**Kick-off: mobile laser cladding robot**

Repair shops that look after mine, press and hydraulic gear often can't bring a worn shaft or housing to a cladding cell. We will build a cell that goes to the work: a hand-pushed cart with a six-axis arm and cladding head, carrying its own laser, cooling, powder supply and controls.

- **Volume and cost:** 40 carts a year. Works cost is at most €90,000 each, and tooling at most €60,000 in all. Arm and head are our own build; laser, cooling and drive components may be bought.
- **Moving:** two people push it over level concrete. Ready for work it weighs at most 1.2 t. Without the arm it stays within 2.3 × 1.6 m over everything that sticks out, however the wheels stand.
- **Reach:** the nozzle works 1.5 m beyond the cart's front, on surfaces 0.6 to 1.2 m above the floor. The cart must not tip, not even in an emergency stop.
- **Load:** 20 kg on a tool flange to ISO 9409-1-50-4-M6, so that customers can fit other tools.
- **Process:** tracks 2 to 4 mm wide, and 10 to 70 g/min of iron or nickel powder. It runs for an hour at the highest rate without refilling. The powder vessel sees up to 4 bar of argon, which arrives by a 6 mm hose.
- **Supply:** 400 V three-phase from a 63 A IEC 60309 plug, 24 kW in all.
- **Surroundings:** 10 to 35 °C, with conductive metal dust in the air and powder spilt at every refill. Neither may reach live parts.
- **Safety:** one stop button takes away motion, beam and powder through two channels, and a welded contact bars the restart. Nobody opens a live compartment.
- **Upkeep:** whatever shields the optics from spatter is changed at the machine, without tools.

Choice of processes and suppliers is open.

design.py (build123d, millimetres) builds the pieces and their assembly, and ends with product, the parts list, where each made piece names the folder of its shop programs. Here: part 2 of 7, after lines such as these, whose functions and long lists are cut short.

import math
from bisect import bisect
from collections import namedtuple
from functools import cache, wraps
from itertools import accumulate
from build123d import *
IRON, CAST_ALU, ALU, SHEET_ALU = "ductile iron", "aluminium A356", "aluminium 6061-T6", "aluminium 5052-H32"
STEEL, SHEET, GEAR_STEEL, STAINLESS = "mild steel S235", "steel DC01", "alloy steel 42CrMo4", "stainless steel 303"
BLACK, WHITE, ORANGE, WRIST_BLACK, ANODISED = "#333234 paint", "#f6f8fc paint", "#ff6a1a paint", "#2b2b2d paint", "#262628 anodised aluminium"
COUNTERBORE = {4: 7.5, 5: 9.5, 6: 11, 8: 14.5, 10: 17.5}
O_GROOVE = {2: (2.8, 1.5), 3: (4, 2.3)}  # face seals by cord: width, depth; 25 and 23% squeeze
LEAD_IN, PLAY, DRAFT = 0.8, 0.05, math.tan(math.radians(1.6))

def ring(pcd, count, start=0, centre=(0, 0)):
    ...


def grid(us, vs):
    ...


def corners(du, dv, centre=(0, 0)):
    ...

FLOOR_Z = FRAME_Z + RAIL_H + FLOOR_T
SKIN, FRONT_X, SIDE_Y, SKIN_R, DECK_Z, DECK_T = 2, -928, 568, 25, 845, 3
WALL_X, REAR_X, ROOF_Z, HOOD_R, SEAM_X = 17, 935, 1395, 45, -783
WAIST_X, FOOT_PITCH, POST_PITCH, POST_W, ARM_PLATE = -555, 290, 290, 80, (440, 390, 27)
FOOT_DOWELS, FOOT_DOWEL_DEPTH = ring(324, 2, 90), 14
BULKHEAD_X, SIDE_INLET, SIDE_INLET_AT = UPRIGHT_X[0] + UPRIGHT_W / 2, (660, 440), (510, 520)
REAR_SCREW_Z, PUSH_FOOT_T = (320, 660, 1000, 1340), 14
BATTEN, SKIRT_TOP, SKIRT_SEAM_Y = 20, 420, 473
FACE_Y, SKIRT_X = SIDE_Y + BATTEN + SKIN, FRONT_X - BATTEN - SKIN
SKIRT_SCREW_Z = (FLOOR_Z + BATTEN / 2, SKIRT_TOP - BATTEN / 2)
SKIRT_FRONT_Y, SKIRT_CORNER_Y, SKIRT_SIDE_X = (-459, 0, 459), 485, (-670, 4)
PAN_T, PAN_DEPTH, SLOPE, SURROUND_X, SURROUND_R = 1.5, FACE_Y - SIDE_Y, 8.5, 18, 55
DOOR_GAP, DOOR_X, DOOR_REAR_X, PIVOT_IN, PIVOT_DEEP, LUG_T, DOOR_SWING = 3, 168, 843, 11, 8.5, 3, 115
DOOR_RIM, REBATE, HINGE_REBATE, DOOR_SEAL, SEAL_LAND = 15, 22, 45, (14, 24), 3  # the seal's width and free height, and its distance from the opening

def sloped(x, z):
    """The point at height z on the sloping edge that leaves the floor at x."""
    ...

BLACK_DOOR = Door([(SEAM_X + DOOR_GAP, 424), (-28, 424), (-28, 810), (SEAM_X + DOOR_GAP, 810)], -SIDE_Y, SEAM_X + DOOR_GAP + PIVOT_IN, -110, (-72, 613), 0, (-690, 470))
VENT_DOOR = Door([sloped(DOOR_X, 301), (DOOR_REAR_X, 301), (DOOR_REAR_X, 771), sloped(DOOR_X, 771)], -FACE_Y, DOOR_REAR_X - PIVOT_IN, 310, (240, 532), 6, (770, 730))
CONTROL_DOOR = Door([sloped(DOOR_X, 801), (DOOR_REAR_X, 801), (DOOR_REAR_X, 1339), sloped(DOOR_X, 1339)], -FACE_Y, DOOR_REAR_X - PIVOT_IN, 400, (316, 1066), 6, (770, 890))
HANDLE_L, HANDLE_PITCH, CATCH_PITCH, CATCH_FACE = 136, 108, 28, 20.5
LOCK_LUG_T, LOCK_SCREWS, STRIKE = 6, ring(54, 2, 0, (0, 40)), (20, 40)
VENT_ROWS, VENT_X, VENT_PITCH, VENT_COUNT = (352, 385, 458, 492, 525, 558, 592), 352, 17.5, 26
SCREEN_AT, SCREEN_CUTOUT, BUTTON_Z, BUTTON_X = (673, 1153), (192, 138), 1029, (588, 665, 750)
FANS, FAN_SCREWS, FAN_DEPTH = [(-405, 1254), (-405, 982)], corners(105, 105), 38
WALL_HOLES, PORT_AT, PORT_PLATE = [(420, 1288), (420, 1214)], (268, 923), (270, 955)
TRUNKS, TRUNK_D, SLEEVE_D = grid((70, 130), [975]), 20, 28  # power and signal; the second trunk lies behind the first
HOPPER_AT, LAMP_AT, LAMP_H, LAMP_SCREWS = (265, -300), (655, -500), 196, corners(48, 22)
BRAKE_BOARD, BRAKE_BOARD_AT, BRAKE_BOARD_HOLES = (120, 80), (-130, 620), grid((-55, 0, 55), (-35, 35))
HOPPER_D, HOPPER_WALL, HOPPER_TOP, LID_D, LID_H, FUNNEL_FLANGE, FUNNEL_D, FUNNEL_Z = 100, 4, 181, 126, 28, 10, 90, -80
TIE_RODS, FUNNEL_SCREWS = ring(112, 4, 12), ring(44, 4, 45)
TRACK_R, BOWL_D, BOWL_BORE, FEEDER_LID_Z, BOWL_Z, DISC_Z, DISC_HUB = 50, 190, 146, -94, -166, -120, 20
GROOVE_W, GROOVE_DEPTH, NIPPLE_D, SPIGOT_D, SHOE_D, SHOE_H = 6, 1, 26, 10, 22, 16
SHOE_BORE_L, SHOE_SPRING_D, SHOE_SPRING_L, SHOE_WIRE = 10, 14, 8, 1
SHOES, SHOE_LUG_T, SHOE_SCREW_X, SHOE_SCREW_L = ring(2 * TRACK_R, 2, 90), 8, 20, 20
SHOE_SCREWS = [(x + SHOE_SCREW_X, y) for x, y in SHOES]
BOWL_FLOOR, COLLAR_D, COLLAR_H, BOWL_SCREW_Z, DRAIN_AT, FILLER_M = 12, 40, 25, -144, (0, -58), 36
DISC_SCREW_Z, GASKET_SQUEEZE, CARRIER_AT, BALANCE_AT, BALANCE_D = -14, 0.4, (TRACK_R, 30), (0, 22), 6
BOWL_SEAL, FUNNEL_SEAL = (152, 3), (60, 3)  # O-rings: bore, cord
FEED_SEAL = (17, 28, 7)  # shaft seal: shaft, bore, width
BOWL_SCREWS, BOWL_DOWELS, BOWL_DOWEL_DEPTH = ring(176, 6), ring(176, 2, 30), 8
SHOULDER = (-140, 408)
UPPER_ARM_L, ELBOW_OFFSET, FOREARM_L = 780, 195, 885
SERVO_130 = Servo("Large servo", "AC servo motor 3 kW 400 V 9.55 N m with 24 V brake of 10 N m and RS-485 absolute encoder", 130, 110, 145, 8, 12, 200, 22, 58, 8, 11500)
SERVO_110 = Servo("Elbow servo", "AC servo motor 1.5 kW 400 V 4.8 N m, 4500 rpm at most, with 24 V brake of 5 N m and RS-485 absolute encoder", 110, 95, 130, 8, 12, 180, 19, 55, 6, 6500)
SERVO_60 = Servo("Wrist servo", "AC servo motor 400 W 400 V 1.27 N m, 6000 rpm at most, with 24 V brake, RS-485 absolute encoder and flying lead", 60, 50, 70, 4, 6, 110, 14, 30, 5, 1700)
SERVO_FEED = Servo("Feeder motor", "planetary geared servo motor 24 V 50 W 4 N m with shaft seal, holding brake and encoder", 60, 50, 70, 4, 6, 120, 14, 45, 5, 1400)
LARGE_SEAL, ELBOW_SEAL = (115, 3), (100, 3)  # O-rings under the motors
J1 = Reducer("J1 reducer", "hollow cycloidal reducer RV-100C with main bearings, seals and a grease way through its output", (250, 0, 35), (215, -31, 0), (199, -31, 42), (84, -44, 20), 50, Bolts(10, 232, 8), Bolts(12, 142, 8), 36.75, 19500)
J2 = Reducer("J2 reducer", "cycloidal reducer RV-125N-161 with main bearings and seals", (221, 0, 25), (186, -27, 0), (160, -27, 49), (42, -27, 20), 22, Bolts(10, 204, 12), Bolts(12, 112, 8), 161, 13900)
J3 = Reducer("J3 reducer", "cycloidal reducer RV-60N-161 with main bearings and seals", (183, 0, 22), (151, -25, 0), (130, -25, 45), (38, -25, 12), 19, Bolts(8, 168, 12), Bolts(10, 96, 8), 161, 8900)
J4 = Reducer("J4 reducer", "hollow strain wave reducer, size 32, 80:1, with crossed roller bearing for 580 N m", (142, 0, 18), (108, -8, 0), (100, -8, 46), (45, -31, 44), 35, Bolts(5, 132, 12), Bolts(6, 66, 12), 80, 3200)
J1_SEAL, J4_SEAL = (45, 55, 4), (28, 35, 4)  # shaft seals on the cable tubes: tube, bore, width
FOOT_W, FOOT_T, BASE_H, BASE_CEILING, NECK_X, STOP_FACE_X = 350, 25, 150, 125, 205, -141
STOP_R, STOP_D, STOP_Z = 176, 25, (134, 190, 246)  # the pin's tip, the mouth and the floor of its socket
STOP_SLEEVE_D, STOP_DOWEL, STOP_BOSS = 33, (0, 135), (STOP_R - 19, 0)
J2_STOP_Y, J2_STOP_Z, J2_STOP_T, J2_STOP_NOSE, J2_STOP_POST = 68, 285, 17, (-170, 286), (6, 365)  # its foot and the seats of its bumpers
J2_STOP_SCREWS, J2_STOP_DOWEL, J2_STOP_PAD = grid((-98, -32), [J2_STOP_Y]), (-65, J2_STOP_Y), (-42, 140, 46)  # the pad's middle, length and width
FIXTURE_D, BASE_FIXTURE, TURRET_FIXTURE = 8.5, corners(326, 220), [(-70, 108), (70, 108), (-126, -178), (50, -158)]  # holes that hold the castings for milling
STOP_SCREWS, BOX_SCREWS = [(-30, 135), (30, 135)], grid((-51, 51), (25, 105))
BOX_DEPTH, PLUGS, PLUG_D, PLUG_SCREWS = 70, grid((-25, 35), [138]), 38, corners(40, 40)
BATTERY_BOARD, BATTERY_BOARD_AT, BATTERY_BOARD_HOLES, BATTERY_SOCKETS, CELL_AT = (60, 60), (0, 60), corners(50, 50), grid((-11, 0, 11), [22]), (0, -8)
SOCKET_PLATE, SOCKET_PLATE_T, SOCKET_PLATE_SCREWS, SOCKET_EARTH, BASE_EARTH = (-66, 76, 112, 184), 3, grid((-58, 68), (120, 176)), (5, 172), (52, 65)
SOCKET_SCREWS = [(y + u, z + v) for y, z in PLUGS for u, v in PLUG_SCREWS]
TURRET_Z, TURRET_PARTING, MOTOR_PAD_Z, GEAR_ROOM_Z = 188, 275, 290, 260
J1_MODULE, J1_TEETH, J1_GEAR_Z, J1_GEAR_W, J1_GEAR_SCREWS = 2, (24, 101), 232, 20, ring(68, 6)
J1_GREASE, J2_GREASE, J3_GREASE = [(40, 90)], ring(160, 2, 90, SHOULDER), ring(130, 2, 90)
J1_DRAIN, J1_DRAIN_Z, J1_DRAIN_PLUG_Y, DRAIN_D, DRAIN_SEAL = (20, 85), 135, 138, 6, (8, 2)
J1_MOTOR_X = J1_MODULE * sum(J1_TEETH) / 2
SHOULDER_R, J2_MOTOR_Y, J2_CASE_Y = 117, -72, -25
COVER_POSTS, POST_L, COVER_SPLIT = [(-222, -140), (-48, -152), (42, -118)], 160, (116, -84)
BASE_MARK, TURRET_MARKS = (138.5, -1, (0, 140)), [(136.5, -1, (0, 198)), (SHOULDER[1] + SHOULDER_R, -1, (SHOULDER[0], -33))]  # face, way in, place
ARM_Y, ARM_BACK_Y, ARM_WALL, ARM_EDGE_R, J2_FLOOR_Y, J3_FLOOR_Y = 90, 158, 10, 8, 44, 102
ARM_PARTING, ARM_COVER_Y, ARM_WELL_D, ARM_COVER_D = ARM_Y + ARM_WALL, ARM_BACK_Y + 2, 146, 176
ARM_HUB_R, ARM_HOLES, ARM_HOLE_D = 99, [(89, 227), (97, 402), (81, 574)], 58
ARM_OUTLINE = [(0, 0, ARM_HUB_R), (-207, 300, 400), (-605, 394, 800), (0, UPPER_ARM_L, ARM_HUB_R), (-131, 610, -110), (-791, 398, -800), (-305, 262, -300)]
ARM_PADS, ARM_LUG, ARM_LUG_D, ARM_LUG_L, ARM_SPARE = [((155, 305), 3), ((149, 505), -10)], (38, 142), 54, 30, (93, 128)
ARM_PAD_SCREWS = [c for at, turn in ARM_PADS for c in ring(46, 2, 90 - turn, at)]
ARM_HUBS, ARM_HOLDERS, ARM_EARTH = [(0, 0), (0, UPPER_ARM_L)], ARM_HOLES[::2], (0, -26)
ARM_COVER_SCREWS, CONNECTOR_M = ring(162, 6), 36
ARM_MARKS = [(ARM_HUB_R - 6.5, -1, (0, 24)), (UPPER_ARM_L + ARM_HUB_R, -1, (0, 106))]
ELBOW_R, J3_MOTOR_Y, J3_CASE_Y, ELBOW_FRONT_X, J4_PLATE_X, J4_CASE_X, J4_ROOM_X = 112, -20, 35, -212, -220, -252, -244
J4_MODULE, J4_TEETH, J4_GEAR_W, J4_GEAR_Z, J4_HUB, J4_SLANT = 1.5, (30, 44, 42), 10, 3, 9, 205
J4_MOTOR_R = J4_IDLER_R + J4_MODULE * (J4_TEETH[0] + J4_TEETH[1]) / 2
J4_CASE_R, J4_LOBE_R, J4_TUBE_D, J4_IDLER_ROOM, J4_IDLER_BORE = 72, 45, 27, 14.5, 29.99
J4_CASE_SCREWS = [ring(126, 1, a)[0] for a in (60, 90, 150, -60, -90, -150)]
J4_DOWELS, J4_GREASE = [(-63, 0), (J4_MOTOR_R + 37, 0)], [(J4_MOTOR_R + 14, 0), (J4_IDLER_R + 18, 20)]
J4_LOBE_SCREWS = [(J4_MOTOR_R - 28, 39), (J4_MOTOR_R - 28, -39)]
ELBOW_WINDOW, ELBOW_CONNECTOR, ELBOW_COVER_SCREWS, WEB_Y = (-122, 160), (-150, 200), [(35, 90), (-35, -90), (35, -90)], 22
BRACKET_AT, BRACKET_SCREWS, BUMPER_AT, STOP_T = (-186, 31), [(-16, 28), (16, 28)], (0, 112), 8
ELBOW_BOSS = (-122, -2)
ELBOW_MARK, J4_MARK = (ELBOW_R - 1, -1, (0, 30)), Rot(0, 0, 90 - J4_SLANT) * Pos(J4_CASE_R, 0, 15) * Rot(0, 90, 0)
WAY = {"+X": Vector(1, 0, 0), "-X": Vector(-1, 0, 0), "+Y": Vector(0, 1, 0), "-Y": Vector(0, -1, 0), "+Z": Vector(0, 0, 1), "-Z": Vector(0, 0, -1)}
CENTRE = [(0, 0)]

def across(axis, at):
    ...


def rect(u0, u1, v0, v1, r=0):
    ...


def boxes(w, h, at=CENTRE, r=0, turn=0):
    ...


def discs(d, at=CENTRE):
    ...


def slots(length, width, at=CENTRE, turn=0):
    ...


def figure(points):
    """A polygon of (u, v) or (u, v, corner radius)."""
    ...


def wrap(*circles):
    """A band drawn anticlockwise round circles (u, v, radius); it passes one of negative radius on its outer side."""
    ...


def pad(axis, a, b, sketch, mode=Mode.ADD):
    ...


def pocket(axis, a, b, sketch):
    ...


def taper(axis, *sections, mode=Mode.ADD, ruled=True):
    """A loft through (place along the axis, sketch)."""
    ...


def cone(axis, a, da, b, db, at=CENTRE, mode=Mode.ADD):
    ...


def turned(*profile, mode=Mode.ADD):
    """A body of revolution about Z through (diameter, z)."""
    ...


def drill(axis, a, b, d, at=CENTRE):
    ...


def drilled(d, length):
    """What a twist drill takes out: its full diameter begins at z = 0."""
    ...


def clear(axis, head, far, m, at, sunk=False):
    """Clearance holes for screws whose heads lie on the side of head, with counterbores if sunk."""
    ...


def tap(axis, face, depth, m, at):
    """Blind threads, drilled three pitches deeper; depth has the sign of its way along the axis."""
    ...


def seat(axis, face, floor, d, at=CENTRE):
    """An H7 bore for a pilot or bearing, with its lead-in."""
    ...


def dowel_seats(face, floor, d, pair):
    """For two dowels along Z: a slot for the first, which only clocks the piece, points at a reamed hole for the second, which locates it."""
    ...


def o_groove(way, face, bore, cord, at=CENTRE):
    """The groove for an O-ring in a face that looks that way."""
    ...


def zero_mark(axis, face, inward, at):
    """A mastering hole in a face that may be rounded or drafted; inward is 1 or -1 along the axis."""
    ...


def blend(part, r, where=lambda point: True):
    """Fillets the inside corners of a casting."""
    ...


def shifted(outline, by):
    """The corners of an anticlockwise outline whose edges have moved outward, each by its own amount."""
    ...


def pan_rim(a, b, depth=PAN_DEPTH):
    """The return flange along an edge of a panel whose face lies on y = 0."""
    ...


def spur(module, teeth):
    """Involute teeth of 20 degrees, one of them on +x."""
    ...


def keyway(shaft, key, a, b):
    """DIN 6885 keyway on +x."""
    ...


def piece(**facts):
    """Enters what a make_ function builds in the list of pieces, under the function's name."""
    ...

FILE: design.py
@piece(material="rubber NBR", finish="black rubber")
def make_port_grommet():  # keeps the sleeve off the sheet's edge
    y, z = PORT_AT
    with BuildPart() as p:
        pad("X", 0, 2, rect(y - 38, y + 38, z - 22, z + 46, 10) - discs(SLEEVE_D + 0.5, [PORT_AT]))
    return p.part


@piece(material=SHEET, finish=BLACK)
def make_fan_guard():
    spokes, bar = 6, 4
    with BuildPart() as p:
        pad("Z", 0, 1, boxes(120, 120, r=6))
        drill("Z", 0, 1, 112)
        pad("Z", 0, 1, discs(34))
        for d in (48, 64, 80, 96):
            pad("Z", 0, 1, discs(d + 1.5) - discs(d - 1.5))
        for k in range(spokes // 2):
            pad("Z", 0, 1, boxes(114, bar, turn=90 + k * 360 / spokes))
        clear("Z", 1, 0, 4, FAN_SCREWS)
    return p.part


# ---------------------------------------------------------------- White skirt and surrounds
@piece(material=STEEL, finish=BLACK)
def make_front_batten():
    half = 530
    with BuildPart() as p:
        pad("Z", 0, 2 * half, boxes(BATTEN, BATTEN / 2))
        tap("X", BATTEN / 2, -9, 5, [(0, half + y) for y in (*SKIRT_FRONT_Y, -SKIRT_CORNER_Y, SKIRT_CORNER_Y)])
    return p.part


SIDE_BATTEN_X = (-890, SKIRT_SIDE_X[1] + 10)


@piece(material=STEEL, finish=BLACK)
def make_side_batten():
    with BuildPart() as p:
        pad("Z", 0, SIDE_BATTEN_X[1] - SIDE_BATTEN_X[0], boxes(BATTEN, BATTEN / 2))
        tap("X", BATTEN / 2, -9, 5, [(0, x - SIDE_BATTEN_X[0]) for x in SKIRT_SIDE_X])
    return p.part


@piece(material=SHEET, finish=WHITE)
def make_front_skirt():
    with BuildPart() as p:
        pad("X", 0, SKIN, rect(1 - SKIRT_SEAM_Y, SKIRT_SEAM_Y - 1, FLOOR_Z, SKIRT_TOP))
        clear("X", 0, SKIN, 5, grid(SKIRT_FRONT_Y, SKIRT_SCREW_Z))
    return p.part


def side_skirt(side):
    r, y, end = 30, side * FACE_Y, 100
    x, inner = SKIRT_X + SKIN, side * (FACE_Y - SKIN)
    pad("Z", FLOOR_Z, SKIRT_TOP, figure([(SKIRT_X, side * SKIRT_SEAM_Y), (SKIRT_X, y, r), (end, y), (end, inner), (x, inner, r - SKIN), (x, side * SKIRT_SEAM_Y)]))
    pocket("Y", y, inner, figure([sloped(SURROUND_X - 1, FLOOR_Z), (end, FLOOR_Z), (end, SKIRT_TOP), sloped(SURROUND_X - 1, SKIRT_TOP)]))
    clear("Y", y, inner, 5, grid(SKIRT_SIDE_X, SKIRT_SCREW_Z))
    clear("X", SKIRT_X, x, 5, grid([side * SKIRT_CORNER_Y], SKIRT_SCREW_Z))


@piece(material=SHEET, finish=WHITE)
def make_near_skirt():
    with BuildPart() as p:
        side_skirt(-1)
    return p.part


@piece(material=SHEET, finish=WHITE)
def make_far_skirt():
    with BuildPart() as p:
        side_skirt(1)
    return p.part


SURROUND = [(SURROUND_X, FLOOR_Z), (REAR_X, FLOOR_Z), (REAR_X, ROOF_Z), sloped(SURROUND_X, ROOF_Z)]
SURROUND_CENTRE = shifted(SURROUND, -SURROUND_R)[3]


def surround():
    a, b, c, d = shifted(SURROUND, [0, -2 * PAN_T, -2 * PAN_T, -2 * PAN_T])
    r = SURROUND_R - 2 * PAN_T
    pad("Y", 0, PAN_T, figure([a, b, c, (*d, r)]))
    pan_rim(b, c)
    pan_rim(c, (SURROUND_CENTRE[0], c[1]))
    pan_rim(ring(2 * r, 1, 180 - SLOPE, SURROUND_CENTRE)[0], a)


@piece(material=SHEET, finish=WHITE)
def make_near_surround():
    with BuildPart() as p:
        surround()
        for door in (VENT_DOOR, CONTROL_DOOR):
            pocket("Y", 0, PAN_T, figure([(*c, 3) for c in shifted(door.outline, DOOR_GAP)]))
    return p.part


@piece(material=SHEET, finish=WHITE)
def make_far_surround():
    with BuildPart() as p:
        surround()
        pocket("Y", 0, PAN_T, boxes(SIDE_INLET[0] + 44, SIDE_INLET[1] + 44, [SIDE_INLET_AT], 6))
        mirror(about=Plane.XZ, mode=Mode.REPLACE)
    return p.part


@piece(material=SHEET, finish=WHITE)
def make_corner_strip():
    half = (PAN_DEPTH - PAN_T) / 2
    with BuildPart() as p:
        revolve(Plane.YZ * rect(-half, half, SURROUND_R - PAN_T, SURROUND_R), Axis((0, 0, 0), (0, -1, 0)), 90 - SLOPE)
    return p.part


@piece(material=STEEL, finish=WHITE)
def make_surround_stud():
    with BuildPart() as p:
        pad("Z", 0, PAN_DEPTH - PAN_T, discs(16))
        drill("Z", 0, PAN_DEPTH - PAN_T, 6)
    return p.part


# ---------------------------------------------------------------- Doors
def handle_screws(door):
    return ring(HANDLE_PITCH, 2, 90 - door.lean, door.handle)


def door_pan(door):
    face = shifted(door.outline, -2 * PAN_T)
    pad("Y", 0, PAN_T, figure(face))
    for a, b in zip(face, face[1:]):
        pan_rim(a, b, DOOR_RIM)
    top, foot = Vector(face[3]), Vector(face[0])
    relief = (foot - top).normalized() * 8 * bool(door.lean)  # room for the punch in the pointed corner
    pan_rim(face[3], tuple(foot - relief)[:2], DOOR_RIM)
    drill("Z", door.outline[0][1], door.outline[2][1], 6.2, [(door.hinge_x, PIVOT_DEEP)])
    clear("Y", 0, PAN_T, 5, handle_screws(door))


@piece(material=SHEET, finish=BLACK)
def make_black_door():
    with BuildPart() as p:
        door_pan(BLACK_DOOR)
    return p.part


@piece(material=SHEET, finish=WHITE)
def make_vent_door():
    with BuildPart() as p:
        door_pan(VENT_DOOR)
        pocket("Y", 0, PAN_T, slots(30, 7, grid([VENT_X + k * VENT_PITCH for k in range(VENT_COUNT)], VENT_ROWS), 60))
    return p.part


@piece(material=SHEET, finish=WHITE)
def make_control_door():
    with BuildPart() as p:
        door_pan(CONTROL_DOOR)
        pocket("Y", 0, PAN_T, boxes(*SCREEN_CUTOUT, [SCREEN_AT], 1))
        drill("Y", 0, PAN_T, 22.3, grid(BUTTON_X, [BUTTON_Z]))  # IEC 60947-5-1, 22 mm
    return p.part


@piece(material=ALU, finish="aluminium")
def make_handle():
    a, high, grip = HANDLE_L / 2, 30, 10
    with BuildPart() as p:
        pad("Y", -9, 9, figure([(-a, 0), (-a + 26, 0), (-a + 26, high - grip, 6), (a - 26, high - grip, 6), (a - 26, 0), (a, 0), (a, 14, 4), (a - 16, high, 6), (-a + 16, high, 6), (-a, 14, 4)]))
        tap("Z", 0, 10, 5, ring(HANDLE_PITCH, 2))
    return p.part


@piece(material=ALU, finish=BLACK)
def make_push_handle():  # stands on the rear panel, held by the panel's two upper screws on that side
    a, foot, high, grip, half = (REAR_SCREW_Z[3] - REAR_SCREW_Z[2]) / 2, PUSH_FOOT_T, 72, 22, 11
    with BuildPart() as p:
        pad("Y", -half, half, figure([(0, a + 15, 4), (foot, a + 15, 4), (foot, a - 14, 5), (high, a - 14, 14), (high, 14 - a, 14), (foot, 14 - a, 5), (foot, -a - 15, 4), (0, -a - 15, 4),
                                      (0, 32 - a, 4), (high - grip, 32 - a, 10), (high - grip, a - 32, 10), (0, a - 32, 4)]))
        fillet(p.edges().group_by(Axis.Y)[0] + p.edges().group_by(Axis.Y)[-1], 3)
        clear("X", foot, 0, 6, grid([0], (-a, a)))
    return p.part


@piece(material=STEEL, finish=WHITE)
def make_hinge_lug():  # powder coated with the surround that it is welded to, its bore masked
    with BuildPart() as p:
        pad("Z", 0, LUG_T, figure([(-18, 0), (18, 0), (12, 19.5, 6), (-12, 19.5, 6)]))
        drill("Z", 0, LUG_T, 6.2, [(0, PIVOT_DEEP - PAN_T)])
    return p.part


@piece(material=STEEL, finish=WHITE)
def make_catch_lug():  # powder coated with the surround, its threads masked
    with BuildPart() as p:
        pad("Z", 0, LUG_T, figure([(-22, 0), (22, 0), (22, 38, 5), (-22, 38, 5)]))
        drill("Z", 0, LUG_T, 3, ring(CATCH_PITCH, 2, 0, (0, 29)))
    return p.part


@piece(material=STEEL, finish=BLACK)
def make_lock_lug():  # behind the rebate, over the opening
    root = PAN_DEPTH + SKIN - PAN_T
    with BuildPart() as p:
        pad("Z", 0, LOCK_LUG_T, figure([(-36, root), (36, root), (36, 50, 5), (-36, 50, 5)]))
        drill("Z", 0, LOCK_LUG_T, 5, LOCK_SCREWS)
    return p.part


@piece(material=STEEL, finish=BLACK)
def make_strike_block():  # the guard lock's armature: powder coated with its door, the pole face masked and oiled
    side, length = STRIKE
    with BuildPart() as p:
        pad("Z", 0, length, boxes(side, side))
    return p.part


@piece(material=STEEL, finish=WHITE)
def make_catch_keeper():  # reaches from the vented door's inner face to the magnet, 7 behind the rim: powder coated with its door, the end face masked and oiled
    with BuildPart() as p:
        pad("X", -15, 15, figure([(0, -16), (CATCH_FACE, -16), (CATCH_FACE, -2), (2, -2), (0, -4)]))
    return p.part


HINGE_GRIP = PAN_T + DOOR_GAP + LUG_T + 0.2


@piece(material=STAINLESS, finish="stainless steel")
def make_hinge_pin():
    with BuildPart() as p:
        turned((0, 2), (9, 2), (10, 1.5), (10, 0), (6, 0), (6, -HINGE_GRIP), (5, -HINGE_GRIP), (5, -HINGE_GRIP - 0.8), (6, -HINGE_GRIP - 0.8), (6, -10), (5, -10.5), (0, -10.5))  # groove for DIN 6799 5
    return p.part


@piece(material="acetal (POM)", finish="white plastic")
def make_hinge_washer():
    with BuildPart() as p:
        turned((6.2, 0), (12, 0), (12, DOOR_GAP), (6.2, DOOR_GAP))
    return p.part


# ---------------------------------------------------------------- Signal lamp
def lamp_post(inset=0):
    taper("Z", (0, boxes(76 - 2 * inset, 44 - 2 * inset, r=14 - inset)), (LAMP_H - inset, boxes(64 - 2 * inset, 38 - 2 * inset, r=14 - inset)))


def lamp_window(gap=0):
    return figure([(-45, 66 - gap), (-30 + gap, 66 - gap), (-2 + gap, 140), (-2 + gap, LAMP_H - 8 + gap), (-45, LAMP_H - 8 + gap)])


@piece(material="PA12", finish="#e4e6ea paint")
def make_lamp_post():
    with BuildPart() as p:
        lamp_post()
        taper("Z", (14, boxes(63, 31, r=8)), (LAMP_H - 6, boxes(52, 26, r=8)), mode=Mode.SUBTRACT)
        pocket("Y", -30, 30, lamp_window(0.15))
        for k in range(3):  # chevrons
            low, high = 22 - 7 * k, 120 - 24 * k
            for y in (-30, 18):
                pocket("Y", y, y + 12, figure([(-30, low + 22 - 4 * k), (8, high), (40, high - 4), (40, high - 10), (11, high - 6), (-30, low + 16 - 4 * k)]))
        drill("Z", 0, 14, 12)
        drill("Z", 0, 10, 5, LAMP_SCREWS)  # for heat-set inserts
    return p.part


@piece(material="PETG", finish="#55585a plastic")
def make_lamp_lens():
    with BuildPart() as p:
        lamp_post()
        taper("Z", (0, boxes(71, 39, r=11.5)), (LAMP_H, boxes(59, 33, r=11.5)), mode=Mode.SUBTRACT)
        pad("Y", -30, 30, lamp_window(), Mode.INTERSECT)
    return p.part


# ---------------------------------------------------------------- Powder feeder
@piece(material=ALU, finish="aluminium")
def make_funnel():
    top, socket = FUNNEL_FLANGE, HOPPER_D + 0.4
    with BuildPart() as p:
        turned((18, FUNNEL_Z), (FUNNEL_D - 2, FUNNEL_Z), (FUNNEL_D, FUNNEL_Z + 1), (FUNNEL_D, 0), (LID_D, 0), (LID_D, top - 1), (LID_D - 2, top), (socket, top), (socket, 4), (82, 4), (18, -58))
        clear("Z", 0, top, 5, TIE_RODS)
        tap("Z", FUNNEL_Z, 14, 5, FUNNEL_SCREWS)
        drill("Z", FUNNEL_Z, 0, BALANCE_D + 0.1, [BALANCE_AT])
    return p.part


@piece(material="stainless steel 304", finish="stainless steel")
def make_balance_pipe():  # brings the bowl's pressure to the top of the powder, so that no gas blows up through the spreader
    with BuildPart() as p:
        pad("Z", 0, HOPPER_TOP - FUNNEL_Z - 4, discs(BALANCE_D) - discs(BALANCE_D - 2))
    return p.part


@piece(material=ALU, finish="aluminium")
def make_hopper():
    length = HOPPER_TOP - 2 + 2 * GASKET_SQUEEZE
    with BuildPart() as p:
        turned((HOPPER_D - 2 * HOPPER_WALL, 0), (HOPPER_D, 0), (HOPPER_D, length), (HOPPER_D - 2 * HOPPER_WALL, length))
    return p.part


@piece(material="rubber NBR", finish="black rubber")
def make_hopper_gasket():
    with BuildPart() as p:
        pad("Z", 0, 2, discs(HOPPER_D) - discs(HOPPER_D - 14))
    return p.part


@piece(material=ALU, finish="aluminium")
def make_hopper_lid():
    with BuildPart() as p:
        turned((HOPPER_D + 0.4, 0), (LID_D - 2, 0), (LID_D, 1), (LID_D, LID_H - 1), (LID_D - 2, LID_H), (FILLER_M, LID_H), (FILLER_M, 6), (HOPPER_D + 0.4, 6))  # M36 x 1.5: the hopper is filled and sucked empty through it
        clear("Z", LID_H, 0, 5, TIE_RODS, sunk=True)
    return p.part


@piece(material=STAINLESS, finish="stainless steel")
def make_tie_rod():
    length = HOPPER_TOP - FUNNEL_FLANGE
    with BuildPart() as p:
        pad("Z", 0, length, discs(10))
        tap("Z", 0, 14, 5, CENTRE)
        tap("Z", length, -14, 5, CENTRE)
    return p.part

@piece(material=ALU, finish="aluminium")
def make_feeder_lid():
    top = FUNNEL_Z - FEEDER_LID_Z
    with BuildPart() as p:
        pad("Z", 0, top, discs(BOWL_D))
        seat("Z", 0, top, NIPPLE_D, SHOES)
        tap("Z", 0, 8.5, 3, SHOE_SCREWS)
        drill("Z", 0, 8, 5, BOWL_DOWELS)
        clear("Z", 0, top, 5, [(x, y - TRACK_R) for x, y in FUNNEL_SCREWS], sunk=True)
        drill("Z", 0, top, 5, BOWL_SCREWS)
        drill("Z", 0, top, 5, [CARRIER_AT])
        drill("Z", 0, top, BALANCE_D - 1.5, [(BALANCE_AT[0], BALANCE_AT[1] - TRACK_R)])
        o_groove("+Z", top, *FUNNEL_SEAL, [(0, -TRACK_R)])
    return p.part


@piece(material=ALU, finish="aluminium")
def make_feeder_bowl():  # the shaft's seal sits in a collar above what is spilt, and the drain lets that out
    s, top, (shaft, bore, width) = SERVO_FEED, FEEDER_LID_Z - BOWL_Z, FEED_SEAL
    with BuildPart() as p:
        turned((s.pilot + 2 * LEAD_IN, 0), (BOWL_D - 2, 0), (BOWL_D, 1), (BOWL_D, top), (BOWL_BORE, top), (BOWL_BORE, BOWL_FLOOR), (COLLAR_D, BOWL_FLOOR), (COLLAR_D, COLLAR_H),
               (shaft + 3, COLLAR_H), (shaft + 3, 4), (s.pilot, 4), (s.pilot, LEAD_IN))
        seat("Z", COLLAR_H, COLLAR_H - width, bore)
        clear("Z", 0, top, 5, BOWL_SCREWS)
        dowel_seats(top, top - BOWL_DOWEL_DEPTH, 5, BOWL_DOWELS)
        drill("Z", 0, BOWL_SCREW_Z - BOWL_Z, COUNTERBORE[5], BOWL_SCREWS)
        tap("Z", 0, 7, s.bolt, ring(s.pcd, 4, 45))
        drill("Z", 0, BOWL_FLOOR, 20, [DRAIN_AT])  # M20 x 1.5
        o_groove("+Z", top, *BOWL_SEAL)
        drill("Y", BOWL_BORE / 2 - 1, BOWL_D / 2, 8, [(0, DISC_Z + DISC_SCREW_Z - BOWL_Z)])  # the key reaches the disc's set screw through it
    return p.part


@piece(material=ALU, finish="grey anodised aluminium")
def make_metering_disc():  # its hub rests on the shaft's shoulder, and its skirt hangs over the bowl's collar
    s, hub, skirt = SERVO_FEED, -DISC_HUB, -DISC_HUB - 9
    with BuildPart() as p:
        turned((s.shaft + PLAY, hub), (COLLAR_D + 2, hub), (COLLAR_D + 2, skirt), (49, skirt), (50, skirt + 0.5), (50, -8), (124, -8), (124, 0), (s.shaft + PLAY, 0))
        pocket("Z", -GROOVE_DEPTH, 0, discs(2 * TRACK_R + GROOVE_W) - discs(2 * TRACK_R - GROOVE_W))
        keyway(s.shaft + PLAY, s.key + PLAY, hub, 0)
        drill("Y", 0, 25, 5, [(0, DISC_SCREW_Z)])
    return p.part


@piece(material="brass C360", finish="brass")
def make_shoe_nipple():  # pressed into the lid up to its collar; a shoe slides on its spigot
    top, tip, d = FUNNEL_Z - FEEDER_LID_Z, -17, NIPPLE_D + 0.08
    with BuildPart() as p:
        turned((4.2, tip), (SPIGOT_D - 1, tip), (SPIGOT_D - PLAY, tip + 0.5), (SPIGOT_D - PLAY, -2), (30, -2), (30, 0), (d, 0), (d, top - 1), (NIPPLE_D - 1, top), (4.2, top))
        drill("Z", top, top - 8, 5)
    return p.part


@piece(material="stainless steel 304", finish="stainless steel")
def make_shoe_spring():  # 7 N
    with BuildPart() as p:
        pad("Z", 0, SHOE_SPRING_L, discs(SHOE_SPRING_D) - discs(SHOE_SPRING_D - 2 * SHOE_WIRE))
    return p.part


def shoe(disc_y):
    """A shoe that rides on the disc, whose axis lies at disc_y; its nose dams the groove on -x. It hangs on the lid by a shoulder screw through its lug, which also keeps the nose in line with the groove."""
    track = discs(2 * TRACK_R + GROOVE_W - 0.2, [(0, disc_y)]) - discs(2 * TRACK_R - GROOVE_W + 0.2, [(0, disc_y)])
    pad("Z", 0, SHOE_H, discs(SHOE_D))
    pad("Z", 0.1 - GROOVE_DEPTH, 0, track & rect(-10, -4, -5, 5))
    pad("Z", SHOE_H - SHOE_LUG_T, SHOE_H, wrap((0, 0, SHOE_D / 2), (SHOE_SCREW_X, 0, 5)))
    drill("Z", 0, SHOE_H, 4.2, [(SHOE_SCREW_X, 0)])
    seat("Z", SHOE_H, SHOE_H - SHOE_BORE_L, SPIGOT_D)
    drill("Z", 0, SHOE_H, GROOVE_W - 0.5)


@piece(material="acetal (POM)", finish="white plastic")
def make_spreader_shoe():  # fills the groove and strikes it level
    with BuildPart() as p:
        shoe(TRACK_R)
    return p.part


@piece(material="acetal (POM)", finish="white plastic")
def make_suction_shoe():  # the gas rushes in along its channel and lifts the powder at the dam
    with BuildPart() as p:
        shoe(-TRACK_R)
        pocket("Z", 0, 1, rect(0, SHOE_D, -2, 2))
    return p.part


@piece(material="FR4", finish="green")
def make_brake_board():
    with BuildPart() as p:
        pad("Z", 0, 1.6, boxes(*BRAKE_BOARD))
        drill("Z", 0, 1.6, 3.2, BRAKE_BOARD_HOLES)
    return p.part


@piece(material="FR4", finish="green")
def make_battery_board():
    with BuildPart() as p:
        pad("Z", 0, 1.6, boxes(*BATTERY_BOARD))
        drill("Z", 0, 1.6, 3.2, BATTERY_BOARD_HOLES)
        drill("Z", 0, 1.6, 3.2, ring(17, 2, 0, CELL_AT))  # for the cell holder's pegs
    return p.part


# ---------------------------------------------------------------- Base and turret
def bolt_ring(bolts, centre=(0, 0)):
    return ring(bolts.pcd, bolts.count, 180 / bolts.count, centre)


def motor_face(axis, face, far, s, centre=(0, 0), blind=0):
    """Pilot bore and tapped holes for a servo motor; where grease lies behind the wall, the holes are blind."""
    seat(axis, face, far, s.pilot, [centre])
    if blind:
        tap(axis, face, blind, s.bolt, ring(s.pcd, 4, 45, centre))
    else:
        drill(axis, face, far, s.bolt, ring(s.pcd, 4, 45, centre))


@cache
def base_casting():
    """The outside as it leaves the sand: parted under the foot, with 4 mm of stock on top and underneath."""
    low, top = -4, BASE_H + 4
    with BuildPart() as p:
        taper("Z", (low, boxes(FOOT_W + 2, FOOT_W + 2, r=31)), (FOOT_T + 1, boxes(FOOT_W, FOOT_W, r=30)))
        cone("Z", FOOT_T, 336, top, 262)
        taper("Z", (FOOT_T, boxes(240, 344, r=12)), (BASE_H - 3, boxes(112, 272, r=12)))  # flat side webs
        taper("Z", (60, rect(STOP_FACE_X - 5.5, -60, -50, 50, 8)), (BASE_H - 1, rect(STOP_FACE_X - 3, -60, -46, 46, 8)))  # pad for the stop
        taper("Z", (low, rect(100, NECK_X + 5.5, -68, 68, 6)), (128, rect(100, NECK_X + 2.5, -63, 63, 6)))  # cable neck
        for side in (-1, 1):  # niches
            taper("Z", (45, rect(-40, 44, side * 152, side * 200, 14)), (top, rect(-44, 48, side * 148, side * 204, 14)), mode=Mode.SUBTRACT)
        blend(p.part, 3)
    return p.part


@cache
def base_core():
    """The dome, the hollows behind the webs and the cable ways, on a print under the foot."""
    low, ceiling = -40, BASE_CEILING - 3
    with BuildPart() as p:
        taper("Z", (low, discs(290)), (-4, discs(298)), (FOOT_T, discs(294)), (ceiling, discs(238)))
        fillet(p.edges().sort_by(Axis.Z)[-1], 6)
        taper("Z", (low, boxes(186, 290, r=20)), (-4, boxes(192, 296, r=20)), (FOOT_T, boxes(190, 292, r=20)), (ceiling, boxes(92, 244, r=20)))
        taper("Z", (low, rect(64, 240, -39, 39, 8)), (-4, rect(60, 244, -42, 42, 8)), (108, rect(64, 240, -37, 37, 8)))
        cone("Z", ceiling, 72, BASE_H + 40, 66)
    return p.part


@piece(material=IRON, finish=BLACK)
def make_base():
    face = TURRET_Z - J1.output[2]
    with BuildPart() as p:
        add(base_casting())
        add(base_core(), mode=Mode.SUBTRACT)
        pad("Z", 0, BASE_H, rect(-200, NECK_X, -200, 200), Mode.INTERSECT)
        pocket("Z", 118, BASE_H, rect(-180, STOP_FACE_X, -80, 80))
        seat("Z", BASE_H, face, J1.output[0])
        drill("Z", BASE_CEILING - 5, BASE_CEILING, 26, bolt_ring(J1.taps))
        clear("Z", BASE_CEILING, face, J1.taps.m, bolt_ring(J1.taps))
        drill("Z", FOOT_T - 1, FOOT_T + 1, 30, corners(FOOT_PITCH, FOOT_PITCH))
        clear("Z", FOOT_T, 0, 16, corners(FOOT_PITCH, FOOT_PITCH))
        drill("Z", FOOT_T + 1, 0, FIXTURE_D, BASE_FIXTURE)
        tap("X", STOP_FACE_X, 14, 8, STOP_SCREWS)
        drill("X", STOP_FACE_X, STOP_FACE_X + 13, 10, [STOP_DOWEL])
        dowel_seats(0, FOOT_DOWEL_DEPTH, 10, FOOT_DOWELS)
        zero_mark("Y", *BASE_MARK)
        tap("X", NECK_X, -14, 6, BOX_SCREWS)
        tap("X", NECK_X, -10, 5, [BASE_EARTH])
        drill("Z", face, face - O_GROOVE[DRAIN_SEAL[1]][1], DRAIN_SEAL[0] + 2 * DRAIN_SEAL[1], [J1_DRAIN])  # new grease goes in at the turret's plug, and pushes the old down through the reducer and out here
        drill("Z", face, J1_DRAIN_Z, DRAIN_D, [J1_DRAIN])
        drill("Y", J1_DRAIN_PLUG_Y + 4, J1_DRAIN_PLUG_Y - 9, 8, [(J1_DRAIN[0], J1_DRAIN_Z)])
        add(Pos(J1_DRAIN[0], J1_DRAIN[1] - 4, J1_DRAIN_Z) * Rot(-90, 0, 0) * drilled(6.8, J1_DRAIN_PLUG_Y + 4 - J1_DRAIN[1]), mode=Mode.SUBTRACT)
    return p.part


@piece(material=STEEL, finish=BLACK)
def make_waist_stop():
    with BuildPart() as p:
        pad("Z", 120, BASE_H - 1, figure([(0, -44), (0, 44), (-10, 44, 3), (-10, 13, 6), (-46, 12, 5), (-46, -12, 5), (-10, -13, 6), (-10, -44, 3)]))
        clear("X", -10, 0, 8, STOP_SCREWS)
        drill("X", -13, 0, 10, [STOP_DOWEL])
    return p.part


@piece(material="steel C45", finish="blackened steel")
def make_stop_pin():  # its sleeve meets the waist stop just past 170 degrees; in a crash it bends at 3500 N m, before the reducer's 4900, and is renewed
    tip, mouth, floor = STOP_Z
    with BuildPart() as p:
        turned((0, tip), (STOP_D - 3, tip), (STOP_D + 0.06, tip + 1.5), (STOP_D + 0.06, floor - 2), (STOP_D - 1, floor), (0, floor))
    return p.part


@piece(material="PA12", finish=BLACK)
def make_connector_box():
    wall, back = 3, BOX_DEPTH - 6
    with BuildPart() as p:
        pad("Y", -80, 80, figure([(0, 2), (BOX_DEPTH, 2, 4), (BOX_DEPTH, 190, 3), (0, 160, 3)]))
        pocket("Y", wall - 80, 80 - wall, figure([(wall, 2 + wall), (back, 2 + wall), (back, 184), (wall, 158)]))
        pocket("X", 0, wall, rect(-40, 40, 12, 110, 6) + boxes(34, 22, [BASE_EARTH], 6))
        pad("X", 0, BOX_DEPTH, discs(13, BOX_SCREWS))
        clear("X", BOX_DEPTH, 0, 6, BOX_SCREWS)
        drill("X", back, BOX_DEPTH, PLUG_D + 1, PLUGS)
        drill("X", back, BOX_DEPTH, 18, [SOCKET_EARTH])
        drill("X", BOX_DEPTH - 3, BOX_DEPTH, 5, SOCKET_SCREWS)
        pad("X", back - 6, back, discs(8, SOCKET_PLATE_SCREWS))
        drill("X", back - 5, BOX_DEPTH, 2.7, SOCKET_PLATE_SCREWS)
        bosses = [(BATTERY_BOARD_AT[0] + y, BATTERY_BOARD_AT[1] + z) for y, z in BATTERY_BOARD_HOLES]
        pad("X", back - 7, back, discs(7, bosses))
        drill("X", back - 7, back + 3, 2.3, bosses)
    return p.part


@piece(material=STEEL, finish="zinc steel")
def make_socket_plate():  # both sockets' shells are screwed to it, and it is earthed
    t = SOCKET_PLATE_T
    with BuildPart() as p:
        pad("X", 0, t, rect(*SOCKET_PLATE, 4))
        drill("X", 0, t, PLUG_D + 1, PLUGS)
        drill("X", 0, t, 3, SOCKET_SCREWS)
        drill("X", 0, t, 5, [SOCKET_EARTH])
        drill("X", 0, t, 3.8, SOCKET_PLATE_SCREWS)
    return p.part


def shoulder_wall(grow):
    x, z = SHOULDER
    r, foot = SHOULDER_R + grow, SHOULDER_R + grow + (z - TURRET_PARTING) * DRAFT
    with BuildSketch() as s:
        with BuildLine():
            Polyline((x - r, z), (x - foot, TURRET_PARTING), (x + foot, TURRET_PARTING), (x + r, z))
            ThreePointArc((x + r, z), (x, z + r), (x - r, z))
        make_face()
    return s.sketch


def stop_pad(grow):
    x, length, width = J2_STOP_PAD
    return boxes(length + 2 * grow, width + 2 * grow, [(x, J2_STOP_Y)], 8)


@cache
def turret_casting():
    """As it leaves the sand: parted at the top of the gear case, with stock under the ring and on the motor pad."""
    low, mid, top = TURRET_Z - 4, TURRET_PARTING, SHOULDER[1] + SHOULDER_R
    with BuildPart() as p:
        pad("Y", J2_MOTOR_Y - 12, J2_CASE_Y + 12, shoulder_wall(0))
        lean = (top - mid) * DRAFT
        pad("X", -300, 0, figure([(J2_MOTOR_Y - 2 - lean, mid), (J2_CASE_Y + 2 + lean, mid), (J2_CASE_Y + 2, top + 1), (J2_MOTOR_Y - 2, top + 1)]), Mode.INTERSECT)
        taper("Z", (low, discs(272)), (226, discs(276)), (mid, discs(288)))
        taper("Z", (216, rect(-150, 36, -104, -32, 34)), (232, rect(-204, 48, -134, -24, 34)), (252, rect(-244, 58, -158, -17, 30)), (mid, rect(-266, 66, -172, -12, 22)), (MOTOR_PAD_Z, rect(-265, 65, -171, -13, 22)))  # belly under the shoulder motor
        taper("Z", (216, rect(70, 186, -46, 46, 30)), (mid, rect(54, 198, -72, 72, 14)), (MOTOR_PAD_Z + 3, rect(55, 197, -71, 71, 14)))  # waist motor pad
        taper("Z", (STOP_Z[1], slots(84, 46, [STOP_BOSS])), (mid, slots(89, 51, [STOP_BOSS])), (MOTOR_PAD_Z - 1, slots(87, 49, [STOP_BOSS])))  # socket of the stop pin
        taper("Z", (mid - 13, slots(70, 60, [(-126, -160)], 90)), (mid, slots(72, 62, [(-126, -160)], 90)), (MOTOR_PAD_Z - 1, slots(70, 60, [(-126, -160)], 90)))  # boss for a fixture hole
        taper("Z", (mid, stop_pad(0)), (J2_STOP_Z + 3, stop_pad(-1)))  # pad for the shoulder stop
        cone("Z", low, 210, GEAR_ROOM_Z - 3, 205, mode=Mode.SUBTRACT)
        blend(p.part, 3, lambda at: at.Z >= mid and at.X < -19 and -90 < at.Y < -15)
    return p.part


@cache
def turret_core():
    """Lightens the waist motor's pad, with its print."""
    with BuildPart() as p:
        cone("Z", GEAR_ROOM_Z + 4, 54, MOTOR_PAD_Z + 40, 50, [(J1_MOTOR_X, 0)])
        fillet(p.edges().sort_by(Axis.Z)[0], 4)
    return p.part


@piece(material=IRON, finish=BLACK)
def make_turret():
    s, pilot_floor, motor = SERVO_130, J2_CASE_Y + J2.pilot[1] - 2, (J1_MOTOR_X, 0)
    with BuildPart() as p:
        add(turret_casting())
        pocket("Z", 0, TURRET_Z, discs(300))
        pocket("Z", MOTOR_PAD_Z, MOTOR_PAD_Z + 5, rect(50, 205, -80, 80))
        seat("Z", TURRET_Z, GEAR_ROOM_Z, J1.pilot[0])
        tap("Z", TURRET_Z, 24, J1.bolts.m, bolt_ring(J1.bolts))
        drill("Z", GEAR_ROOM_Z, MOTOR_PAD_Z, 45)  # cable tube
        seat("Z", MOTOR_PAD_Z, MOTOR_PAD_Z - 8, s.pilot, [motor])
        drill("Z", MOTOR_PAD_Z, J1_GEAR_Z - 4, 60, [motor])
        tap("Z", MOTOR_PAD_Z, -16, s.bolt, ring(s.pcd, 4, 45, motor))
        o_groove("+Z", MOTOR_PAD_Z, *LARGE_SEAL, [motor])
        drill("Z", GEAR_ROOM_Z, TURRET_PARTING, 8, J1_GREASE)
        drill("Z", *STOP_Z[1:], STOP_D, [(STOP_R, 0)])
        pocket("Z", J2_STOP_Z, J2_STOP_Z + 5, stop_pad(2))
        tap("Z", J2_STOP_Z, -16, 12, J2_STOP_SCREWS)
        drill("Z", J2_STOP_Z, J2_STOP_Z - 13, 10, [J2_STOP_DOWEL])
        zero_mark("Y", *TURRET_MARKS[0])
        zero_mark("Z", *TURRET_MARKS[1])
        tap("Z", MOTOR_PAD_Z, -14, 6, COVER_POSTS)
        drill("Z", TURRET_Z, MOTOR_PAD_Z, FIXTURE_D, TURRET_FIXTURE)
        drill("Y", J2_CASE_Y, 0, J2.flange[0] + 5, [SHOULDER])
        drill("Y", J2_MOTOR_Y, -100, 182, [SHOULDER])
        seat("Y", J2_CASE_Y, pilot_floor, J2.pilot[0], [SHOULDER])
        tap("Y", J2_CASE_Y, -22, J2.bolts.m, bolt_ring(J2.bolts, SHOULDER))
        motor_face("Y", J2_MOTOR_Y, pilot_floor, s, SHOULDER, 10)
        o_groove("-Y", J2_MOTOR_Y, *LARGE_SEAL, [SHOULDER])
        drill("Y", J2_MOTOR_Y, pilot_floor, 8, J2_GREASE)
    return p.part


@piece(material=STEEL, finish=BLACK)
def make_shoulder_stop():  # the upper arm's lug meets one of its two bumpers 1 degree past each end of the range
    (front, nose), (post, top), foot, half = J2_STOP_NOSE, J2_STOP_POST, J2_STOP_Z, 18
    with BuildPart() as p:
        pad("Y", J2_STOP_Y - half, J2_STOP_Y + half, figure([(front, nose - 20), (front + 28, nose - 20), (front + 28, foot, 9), (post + 20, foot), (post + 20, top), (post - 20, top), (post - 20, foot + J2_STOP_T, 8.5),
                                                             (front + 50, foot + J2_STOP_T), (front + 20, nose + 20), (front, nose + 20)]))
        clear("Z", foot + J2_STOP_T, foot, 12, J2_STOP_SCREWS)
        drill("Z", foot, foot + 13, 10, [J2_STOP_DOWEL])
        tap("X", front, 12, 8, [(J2_STOP_Y, nose)])
        tap("Z", top, -12, 8, [(post, J2_STOP_Y)])
    return p.part


@piece(material="stainless steel 304", finish="stainless steel")
def make_cable_tube():  # the seal in the J1 gear runs on it and keeps the grease in
    length, d = 150, J1_SEAL[0]
    with BuildPart() as p:
        turned((40, -length), (d - 2, -length), (d - PLAY, 4 - length), (d - PLAY, -16), (d + 0.09, -15), (d + 0.09, -0.5), (d - 1, 0), (40, 0))
    return p.part


@piece(material=GEAR_STEEL, finish="steel")
def make_j1_gear():
    hub = 10
    with BuildPart() as p:
        pad("Z", 0, J1_GEAR_W, spur(J1_MODULE, J1_TEETH[1]))
        drill("Z", hub, J1_GEAR_W, 170)
        seat("Z", 0, hub, J1_SEAL[1])
        clear("Z", hub, 0, 6, J1_GEAR_SCREWS)
    return p.part


def pinion(module, teeth, width, bore, key, hub_d, hub_l, screw):
    """Teeth from z = 0 up, and under them a hub with keyway and set screw."""
    pad("Z", 0, width, spur(module, teeth))
    pad("Z", -hub_l, 0, discs(hub_d))
    seat("Z", -hub_l, width, bore)
    keyway(bore, key, -hub_l, width)
    drill("Y", 0, hub_d / 2, screw, [(0, -hub_l / 2)])


@piece(material=GEAR_STEEL, finish="steel")
def make_j1_pinion():
    with BuildPart() as p:
        pinion(J1_MODULE, J1_TEETH[0], J1_GEAR_W + 2, SERVO_130.shaft, SERVO_130.key, 40, 20, 6)
    return p.part


def shoulder_hood(inset):
    """The cover over both large motors, in rows of (height, tilt, drawn in all round, drawn in at the rear corner)."""
    sections = []
    for z, tilt, inward, tuck in ((270, 0, 10, 66), (360, 0, 3, 36), (445, -3, 0, 0), (490, -6, 9, 6), (517, -7.5, 30, 16), (532 - inset, -8, 68, 22)):
        plan = [(-264, -50, 14), (-228, -236, 10), (-190, -294, 36), (62 - 1.3 * tuck, -294, 120), (207, 1.5 * tuck - 128, 110), (207, 77, 26), (-120, 77, 30)]
        shrink = 1 - (inward + inset) / 200
        shape = figure([(-30 + (x + 30) * shrink, -105 + (y + 105) * shrink, r * shrink) for x, y, r in plan])
        sections.append((Pos(0, 0, z) * Rot(0, tilt, 0) * shape).face())
    return Solid.make_loft([f.outer_wire() for f in sections])


@cache
def shoulder_cover():
    wall, boss_z = 3, MOTOR_PAD_Z + POST_L
    with BuildPart() as bosses:
        pad("Z", boss_z, 570, discs(20, COVER_POSTS))
        add(shoulder_hood(wall / 2), mode=Mode.INTERSECT)
    with BuildPart() as p:
        add(shoulder_hood(0))
        add(shoulder_hood(wall), mode=Mode.SUBTRACT)
        add(bosses.part)
        pocket("Y", -320, 120, figure([(-300, 250), (240, 250), (240, 358), (-139, 353, 12), (-203, 294, 12), (-300, 294)]))
        pocket("X", -300, 42, figure([(COVER_SPLIT[1], 570), (COVER_SPLIT[1], 420, 30), (-160, 280), (120, 280), (120, 570)]))
        clear("Z", boss_z + 4, boss_z, 6, COVER_POSTS)
        drill("Z", boss_z + 4, 570, 14, COVER_POSTS)
    return p.part


@piece(material="PA12", finish=ORANGE)
def make_shoulder_cover():  # printed in two parts and bonded
    with BuildPart() as p:
        add(shoulder_cover())
        pad("Z", 0, 600, rect(-300, COVER_SPLIT[0], -320, COVER_SPLIT[1]), Mode.INTERSECT)
    return p.part


@piece(material="PA12", finish=ORANGE)
def make_waist_cover():
    with BuildPart() as p:
        add(shoulder_cover())
        pocket("Z", 0, 600, rect(-300, COVER_SPLIT[0], -320, COVER_SPLIT[1]))
    return p.part


# ---------------------------------------------------------------- Upper arm
def arm_outline(inset):
    return wrap(*[(x, z, r - inset) for x, z, r in ARM_OUTLINE])


@cache
def upper_arm_casting():
    """The outside as it leaves the sand: parted one wall behind its near face, with 3 mm of stock on the joint bosses and the cover seats."""
    elbow, lug_y = ARM_HUBS[1], ARM_Y - ARM_LUG_L
    j2_y, j3_y = J2_CASE_Y + J2.output[2] - 10, J3_CASE_Y + J3.output[2] - 8
    with BuildPart() as p:
        for y in (ARM_Y, ARM_BACK_Y):
            extrude(across("Y", ARM_PARTING) * arm_outline(0), amount=abs(y - ARM_PARTING), dir=(0, y - ARM_PARTING, 0), taper=math.degrees(math.atan(DRAFT)))
        fillet(p.edges().group_by(Axis.Y)[0] + p.edges().group_by(Axis.Y)[-1], ARM_EDGE_R)
        cone("Y", ARM_PARTING, 2 * ARM_HUB_R - 8, j2_y - 3, 2 * ARM_HUB_R - 14)
        cone("Y", ARM_Y, 160, j3_y - 3, 158, [elbow])
        cone("Y", ARM_BACK_Y, ARM_COVER_D + 2, ARM_COVER_Y + 3, ARM_COVER_D, ARM_HUBS)
        for at, turn in ARM_PADS:  # for hose clamps
            taper("Y", (ARM_Y, boxes(32, 88, [at], 4, -turn)), (ARM_Y - 7, boxes(20, 68, [at], 3, -turn)))
        cone("Y", ARM_Y, ARM_LUG_D + 4, lug_y, ARM_LUG_D, [ARM_LUG])  # meets the shoulder stop
        blend(p.part, 3, lambda at: at.Y < ARM_BACK_Y - 1 and math.hypot(at.X, at.Z) > ARM_HUB_R)
    return p.part


@cache
def upper_arm_core():
    """The room of the closed box and the well for the shoulder bolts, with a print at each hub. It leaves a tube round each of the three holes and a post under the lug."""
    floor, lean = ARM_BACK_Y - ARM_WALL, 2 * (ARM_BACK_Y - ARM_WALL - ARM_PARTING) * DRAFT
    with BuildPart() as p:
        extrude(across("Y", ARM_PARTING) * arm_outline(ARM_WALL), amount=floor - ARM_PARTING, dir=WAY["+Y"], taper=math.degrees(math.atan(DRAFT)))
        cone("Y", ARM_PARTING, ARM_HOLE_D + 14, floor, ARM_HOLE_D + 14 + lean, ARM_HOLES, Mode.SUBTRACT)
        cone("Y", ARM_PARTING, 22, floor, 22 + lean, [ARM_LUG], Mode.SUBTRACT)
        fillet(p.edges().group_by(Axis.Y)[0] + p.edges().group_by(Axis.Y)[-1], 3)
        cone("Y", ARM_PARTING, 136, J3_FLOOR_Y + 3, 133, ARM_HUBS[1:], Mode.SUBTRACT)
        cone("Y", J2_FLOOR_Y + 3, ARM_WELL_D, ARM_PARTING, ARM_WELL_D + 4)
        fillet(p.edges().sort_by(Axis.Y)[0], 4)
        cone("Y", floor, ARM_WELL_D, ARM_COVER_Y + 40, ARM_WELL_D - 4, ARM_HUBS)
    return p.part


@cache
def arm_hole_core(at):
    """One of the three deep holes in the near face, with its print."""
    floor = ARM_BACK_Y - ARM_WALL
    with BuildPart() as p:
        cone("Y", ARM_Y, ARM_HOLE_D, floor, ARM_HOLE_D - 3, [at])
        fillet(p.edges().sort_by(Axis.Y)[-1], 3)
        cone("Y", ARM_Y, ARM_HOLE_D, ARM_Y - 40, ARM_HOLE_D - 4, [at])
    return p.part


@piece(material=CAST_ALU, finish=ORANGE)
def make_upper_arm():  # a closed box of 186 x 68 with 10 mm walls: about 400 kN m a radian in torsion
    elbow, j2_y, j3_y = (0, UPPER_ARM_L), J2_CASE_Y + J2.output[2], J3_CASE_Y + J3.output[2]
    with BuildPart() as p:
        add(upper_arm_casting())
        add([upper_arm_core(), *map(arm_hole_core, ARM_HOLES)], mode=Mode.SUBTRACT)
        drill("Y", 0, j2_y - 10, 220)
        drill("Y", 60, j3_y - 8, 180, [elbow])
        seat("Y", j2_y - 10, j2_y, J2.output[0])
        seat("Y", j3_y - 8, j3_y, J3.output[0], [elbow])
        drill("Y", J2_FLOOR_Y, J2_FLOOR_Y + 4, 25, bolt_ring(J2.taps))
        drill("Y", J3_FLOOR_Y, J3_FLOOR_Y + 4, 21, bolt_ring(J3.taps, elbow))
        clear("Y", J2_FLOOR_Y, j2_y, J2.taps.m, bolt_ring(J2.taps))
        clear("Y", J3_FLOOR_Y, j3_y, J3.taps.m, bolt_ring(J3.taps, elbow))
        drill("Y", J2_FLOOR_Y, J2_FLOOR_Y + 4, 21, [ARM_EARTH])
        tap("Y", J2_FLOOR_Y, -10, 5, [ARM_EARTH])
        drill("Y", ARM_COVER_Y, ARM_COVER_Y + 4, ARM_COVER_D + 4, ARM_HUBS)
        drill("Y", ARM_COVER_Y, ARM_BACK_Y - ARM_WALL - 1, 5, [(x + u, z + v) for x, z in ARM_HUBS for u, v in ARM_COVER_SCREWS])
        drill("Y", ARM_Y - 7, ARM_PARTING + 1, 6, ARM_PAD_SCREWS)
        drill("Y", ARM_Y, ARM_PARTING + 1, 10, [ARM_SPARE])
        drill("Y", ARM_Y, ARM_BACK_Y, 6, ARM_HOLES)  # they hold the casting for milling, and then the sleeve's holders
        drill("Y", 0, ARM_BACK_Y, FIXTURE_D, ARM_HUBS)
        for mark in ARM_MARKS:
            zero_mark("Z", *mark)
    return p.part


@piece(material=SHEET_ALU, finish=ORANGE)
def make_arm_cover():  # bare under its screws and its connector, which earths it
    with BuildPart() as p:
        pad("Y", 0, 3, discs(ARM_COVER_D))
        clear("Y", 3, 0, 5, ARM_COVER_SCREWS)
        drill("Y", 0, 3, CONNECTOR_M + 0.5)
    return p.part


# ---------------------------------------------------------------- Elbow
ELBOW_FACETS = {0: [(-217.5, 119), (-217.5, 278), (-184, 305), (-90, 298), (-70, 215), (-96, 112)],
                44: [(-216, 128), (-216, 268), (-182, 302), (-100, 292), (-76, 212), (-100, 126)],
                78: [(-214.5, 172), (-214.5, 220), (-178, 246), (-136, 242), (-92, 196), (-108, 168)]}
ELBOW_WEB = [(-206, 135), (-190, 56), (-84, -72), (22, 106), (-88, 152)]
BRACKET = Pos(BRACKET_AT[0], 0, BRACKET_AT[1]) * Rot(0, 45, 0)
ELBOW_ROOM_D, ELBOW_ROOM_X, ELBOW_WINDOW_D = 100, -188, 28

@cache
def elbow_casting():
    """The outside as it leaves the sand: parted on y = 0, with 3 mm of stock on the three joint faces."""
    with BuildPart() as p:
        taper("Y", *[(y, figure(ELBOW_FACETS[abs(y)])) for y in (-78, -44, 0, 44, 78)])
        taper("Y", *[(y, figure([(*c, 12) for c in shifted(ELBOW_WEB, -1.5 * bool(y))])) for y in (-16, 0, WEB_Y)])
        taper("Y", (J3_MOTOR_Y - 3, discs(2 * ELBOW_R - 2)), (0, discs(2 * ELBOW_R)), (J3_CASE_Y + 3, discs(2 * ELBOW_R - 3)))
        cone("Y", -10, 19, J3_MOTOR_Y + 1, 18, [ELBOW_BOSS])
        cone("Y", J3_CASE_Y + 3, J3.pilot[0] - 5, 11, J3.pilot[0] - 8, mode=Mode.SUBTRACT)
        blend(p.part, 4, lambda at: math.hypot(at.X, at.Z) < J3.pilot[0] / 2)
        taper("Y", (J3_MOTOR_Y - 3, discs(SERVO_110.pilot - 6)), (0, discs(SERVO_110.pilot - 8)), (11, discs(SERVO_110.pilot - 7)), mode=Mode.SUBTRACT)
    return p.part


@cache
def elbow_core():
    """The cable room behind the J4 reducer and its window, each with a print."""
    with BuildPart() as p:
        taper("Y", *[(0.8 * y, figure(shifted(ELBOW_FACETS[abs(y)][::-1], -9))) for y in (-78, -44, 0, 44, 78)])
        pocket("X", -240, ELBOW_ROOM_X, rect(-100, 100, 100, 320))
        pad("X", -280, ELBOW_ROOM_X, discs(ELBOW_ROOM_D, [(0, ELBOW_OFFSET)]))
        cone("Y", 0, ELBOW_WINDOW_D + 2, -110, ELBOW_WINDOW_D - 4, [ELBOW_WINDOW])
    return p.part


def j4_points(points):
    """Points of the J4 gear case, as (y, z) on the elbow."""
    c, s = math.cos(math.radians(J4_SLANT)), math.sin(math.radians(J4_SLANT))
    return [(u * c - v * s, ELBOW_OFFSET + u * s + v * c) for u, v in points]


@piece(material=CAST_ALU, finish=ORANGE)
def make_elbow_housing():
    pilot_floor = J3_CASE_Y + J3.pilot[1] - 2
    with BuildPart() as p:
        add(elbow_casting())
        add(elbow_core(), mode=Mode.SUBTRACT)
        pocket("X", -240, ELBOW_FRONT_X, rect(-100, 100, 100, 320))
        drill("Y", J3_CASE_Y, J3_CASE_Y + 4, 2 * ELBOW_R + 2)
        drill("Y", J3_MOTOR_Y, J3_MOTOR_Y - 4, 2 * ELBOW_R + 2)
        seat("X", ELBOW_FRONT_X, ELBOW_FRONT_X + 6, ELBOW_ROOM_D + 4, [(0, ELBOW_OFFSET)])
        tap("X", ELBOW_FRONT_X, 18, 6, j4_points(J4_CASE_SCREWS))
        seat("Y", J3_CASE_Y, pilot_floor, J3.pilot[0])
        tap("Y", J3_CASE_Y, -20, J3.bolts.m, bolt_ring(J3.bolts))
        motor_face("Y", J3_MOTOR_Y, pilot_floor, SERVO_110, blind=16)
        o_groove("-Y", J3_MOTOR_Y, *ELBOW_SEAL)
        drill("Y", J3_MOTOR_Y, pilot_floor, 8, J3_GREASE)
        tap("Y", J3_MOTOR_Y, 10, 5, ELBOW_COVER_SCREWS)
        tap("Y", WEB_Y, -18, 8, [((BRACKET * Pos(x, 0, z)).position.X, (BRACKET * Pos(x, 0, z)).position.Z) for x, z in BRACKET_SCREWS])
        drill("Y", max(ELBOW_FACETS), 0, CONNECTOR_M - 1.5, [ELBOW_CONNECTOR])
        drill("Y", max(ELBOW_FACETS), max(ELBOW_FACETS) - 16, CONNECTOR_M, [ELBOW_CONNECTOR])  # M36 x 1.5
        zero_mark("Z", *ELBOW_MARK)
    return p.part


def j4_outline(grow=0):
    return wrap((0, 0, J4_CASE_R + grow), (J4_MOTOR_R, 0, J4_LOBE_R + grow))


@piece(material=ALU, finish=ORANGE)
def make_j4_motor_plate():
    t, motor = ELBOW_FRONT_X - J4_PLATE_X, (J4_MOTOR_R, 0)
    with BuildPart() as p:
        pad("Z", 0, t, j4_outline())
        pad("Z", -4, 0, discs(ELBOW_ROOM_D + 4 - 3 * PLAY))
        seat("Z", t, -4, J4_TUBE_D)
        motor_face("Z", 0, t, SERVO_60, motor)
        clear("Z", t, 0, 6, J4_CASE_SCREWS)
        clear("Z", 0, t, 5, J4_LOBE_SCREWS)
        drill("Z", 0, t, 5, J4_DOWELS)
    return p.part


@piece(material="stainless steel 304", finish="stainless steel")
def make_j4_cable_tube():  # keeps the wrist's cables off the reducer's fast hollow shaft, whose seal runs on it
    d, outside, seat_end, end = J4_TUBE_D, J4_SEAL[0], ELBOW_FRONT_X - J4_PLATE_X, ELBOW_FRONT_X - J4_CASE_X + J4.output[2] + 4
    bore = outside - 4
    with BuildPart() as p:
        turned((bore + 1, -4), (d - 0.5, -4), (d + 0.06, -3), (d + 0.06, seat_end), (outside, seat_end), (outside, end - 2), (outside - 1.5, end), (bore + 1, end), (bore, end - 0.5), (bore, -3.5))
    return p.part
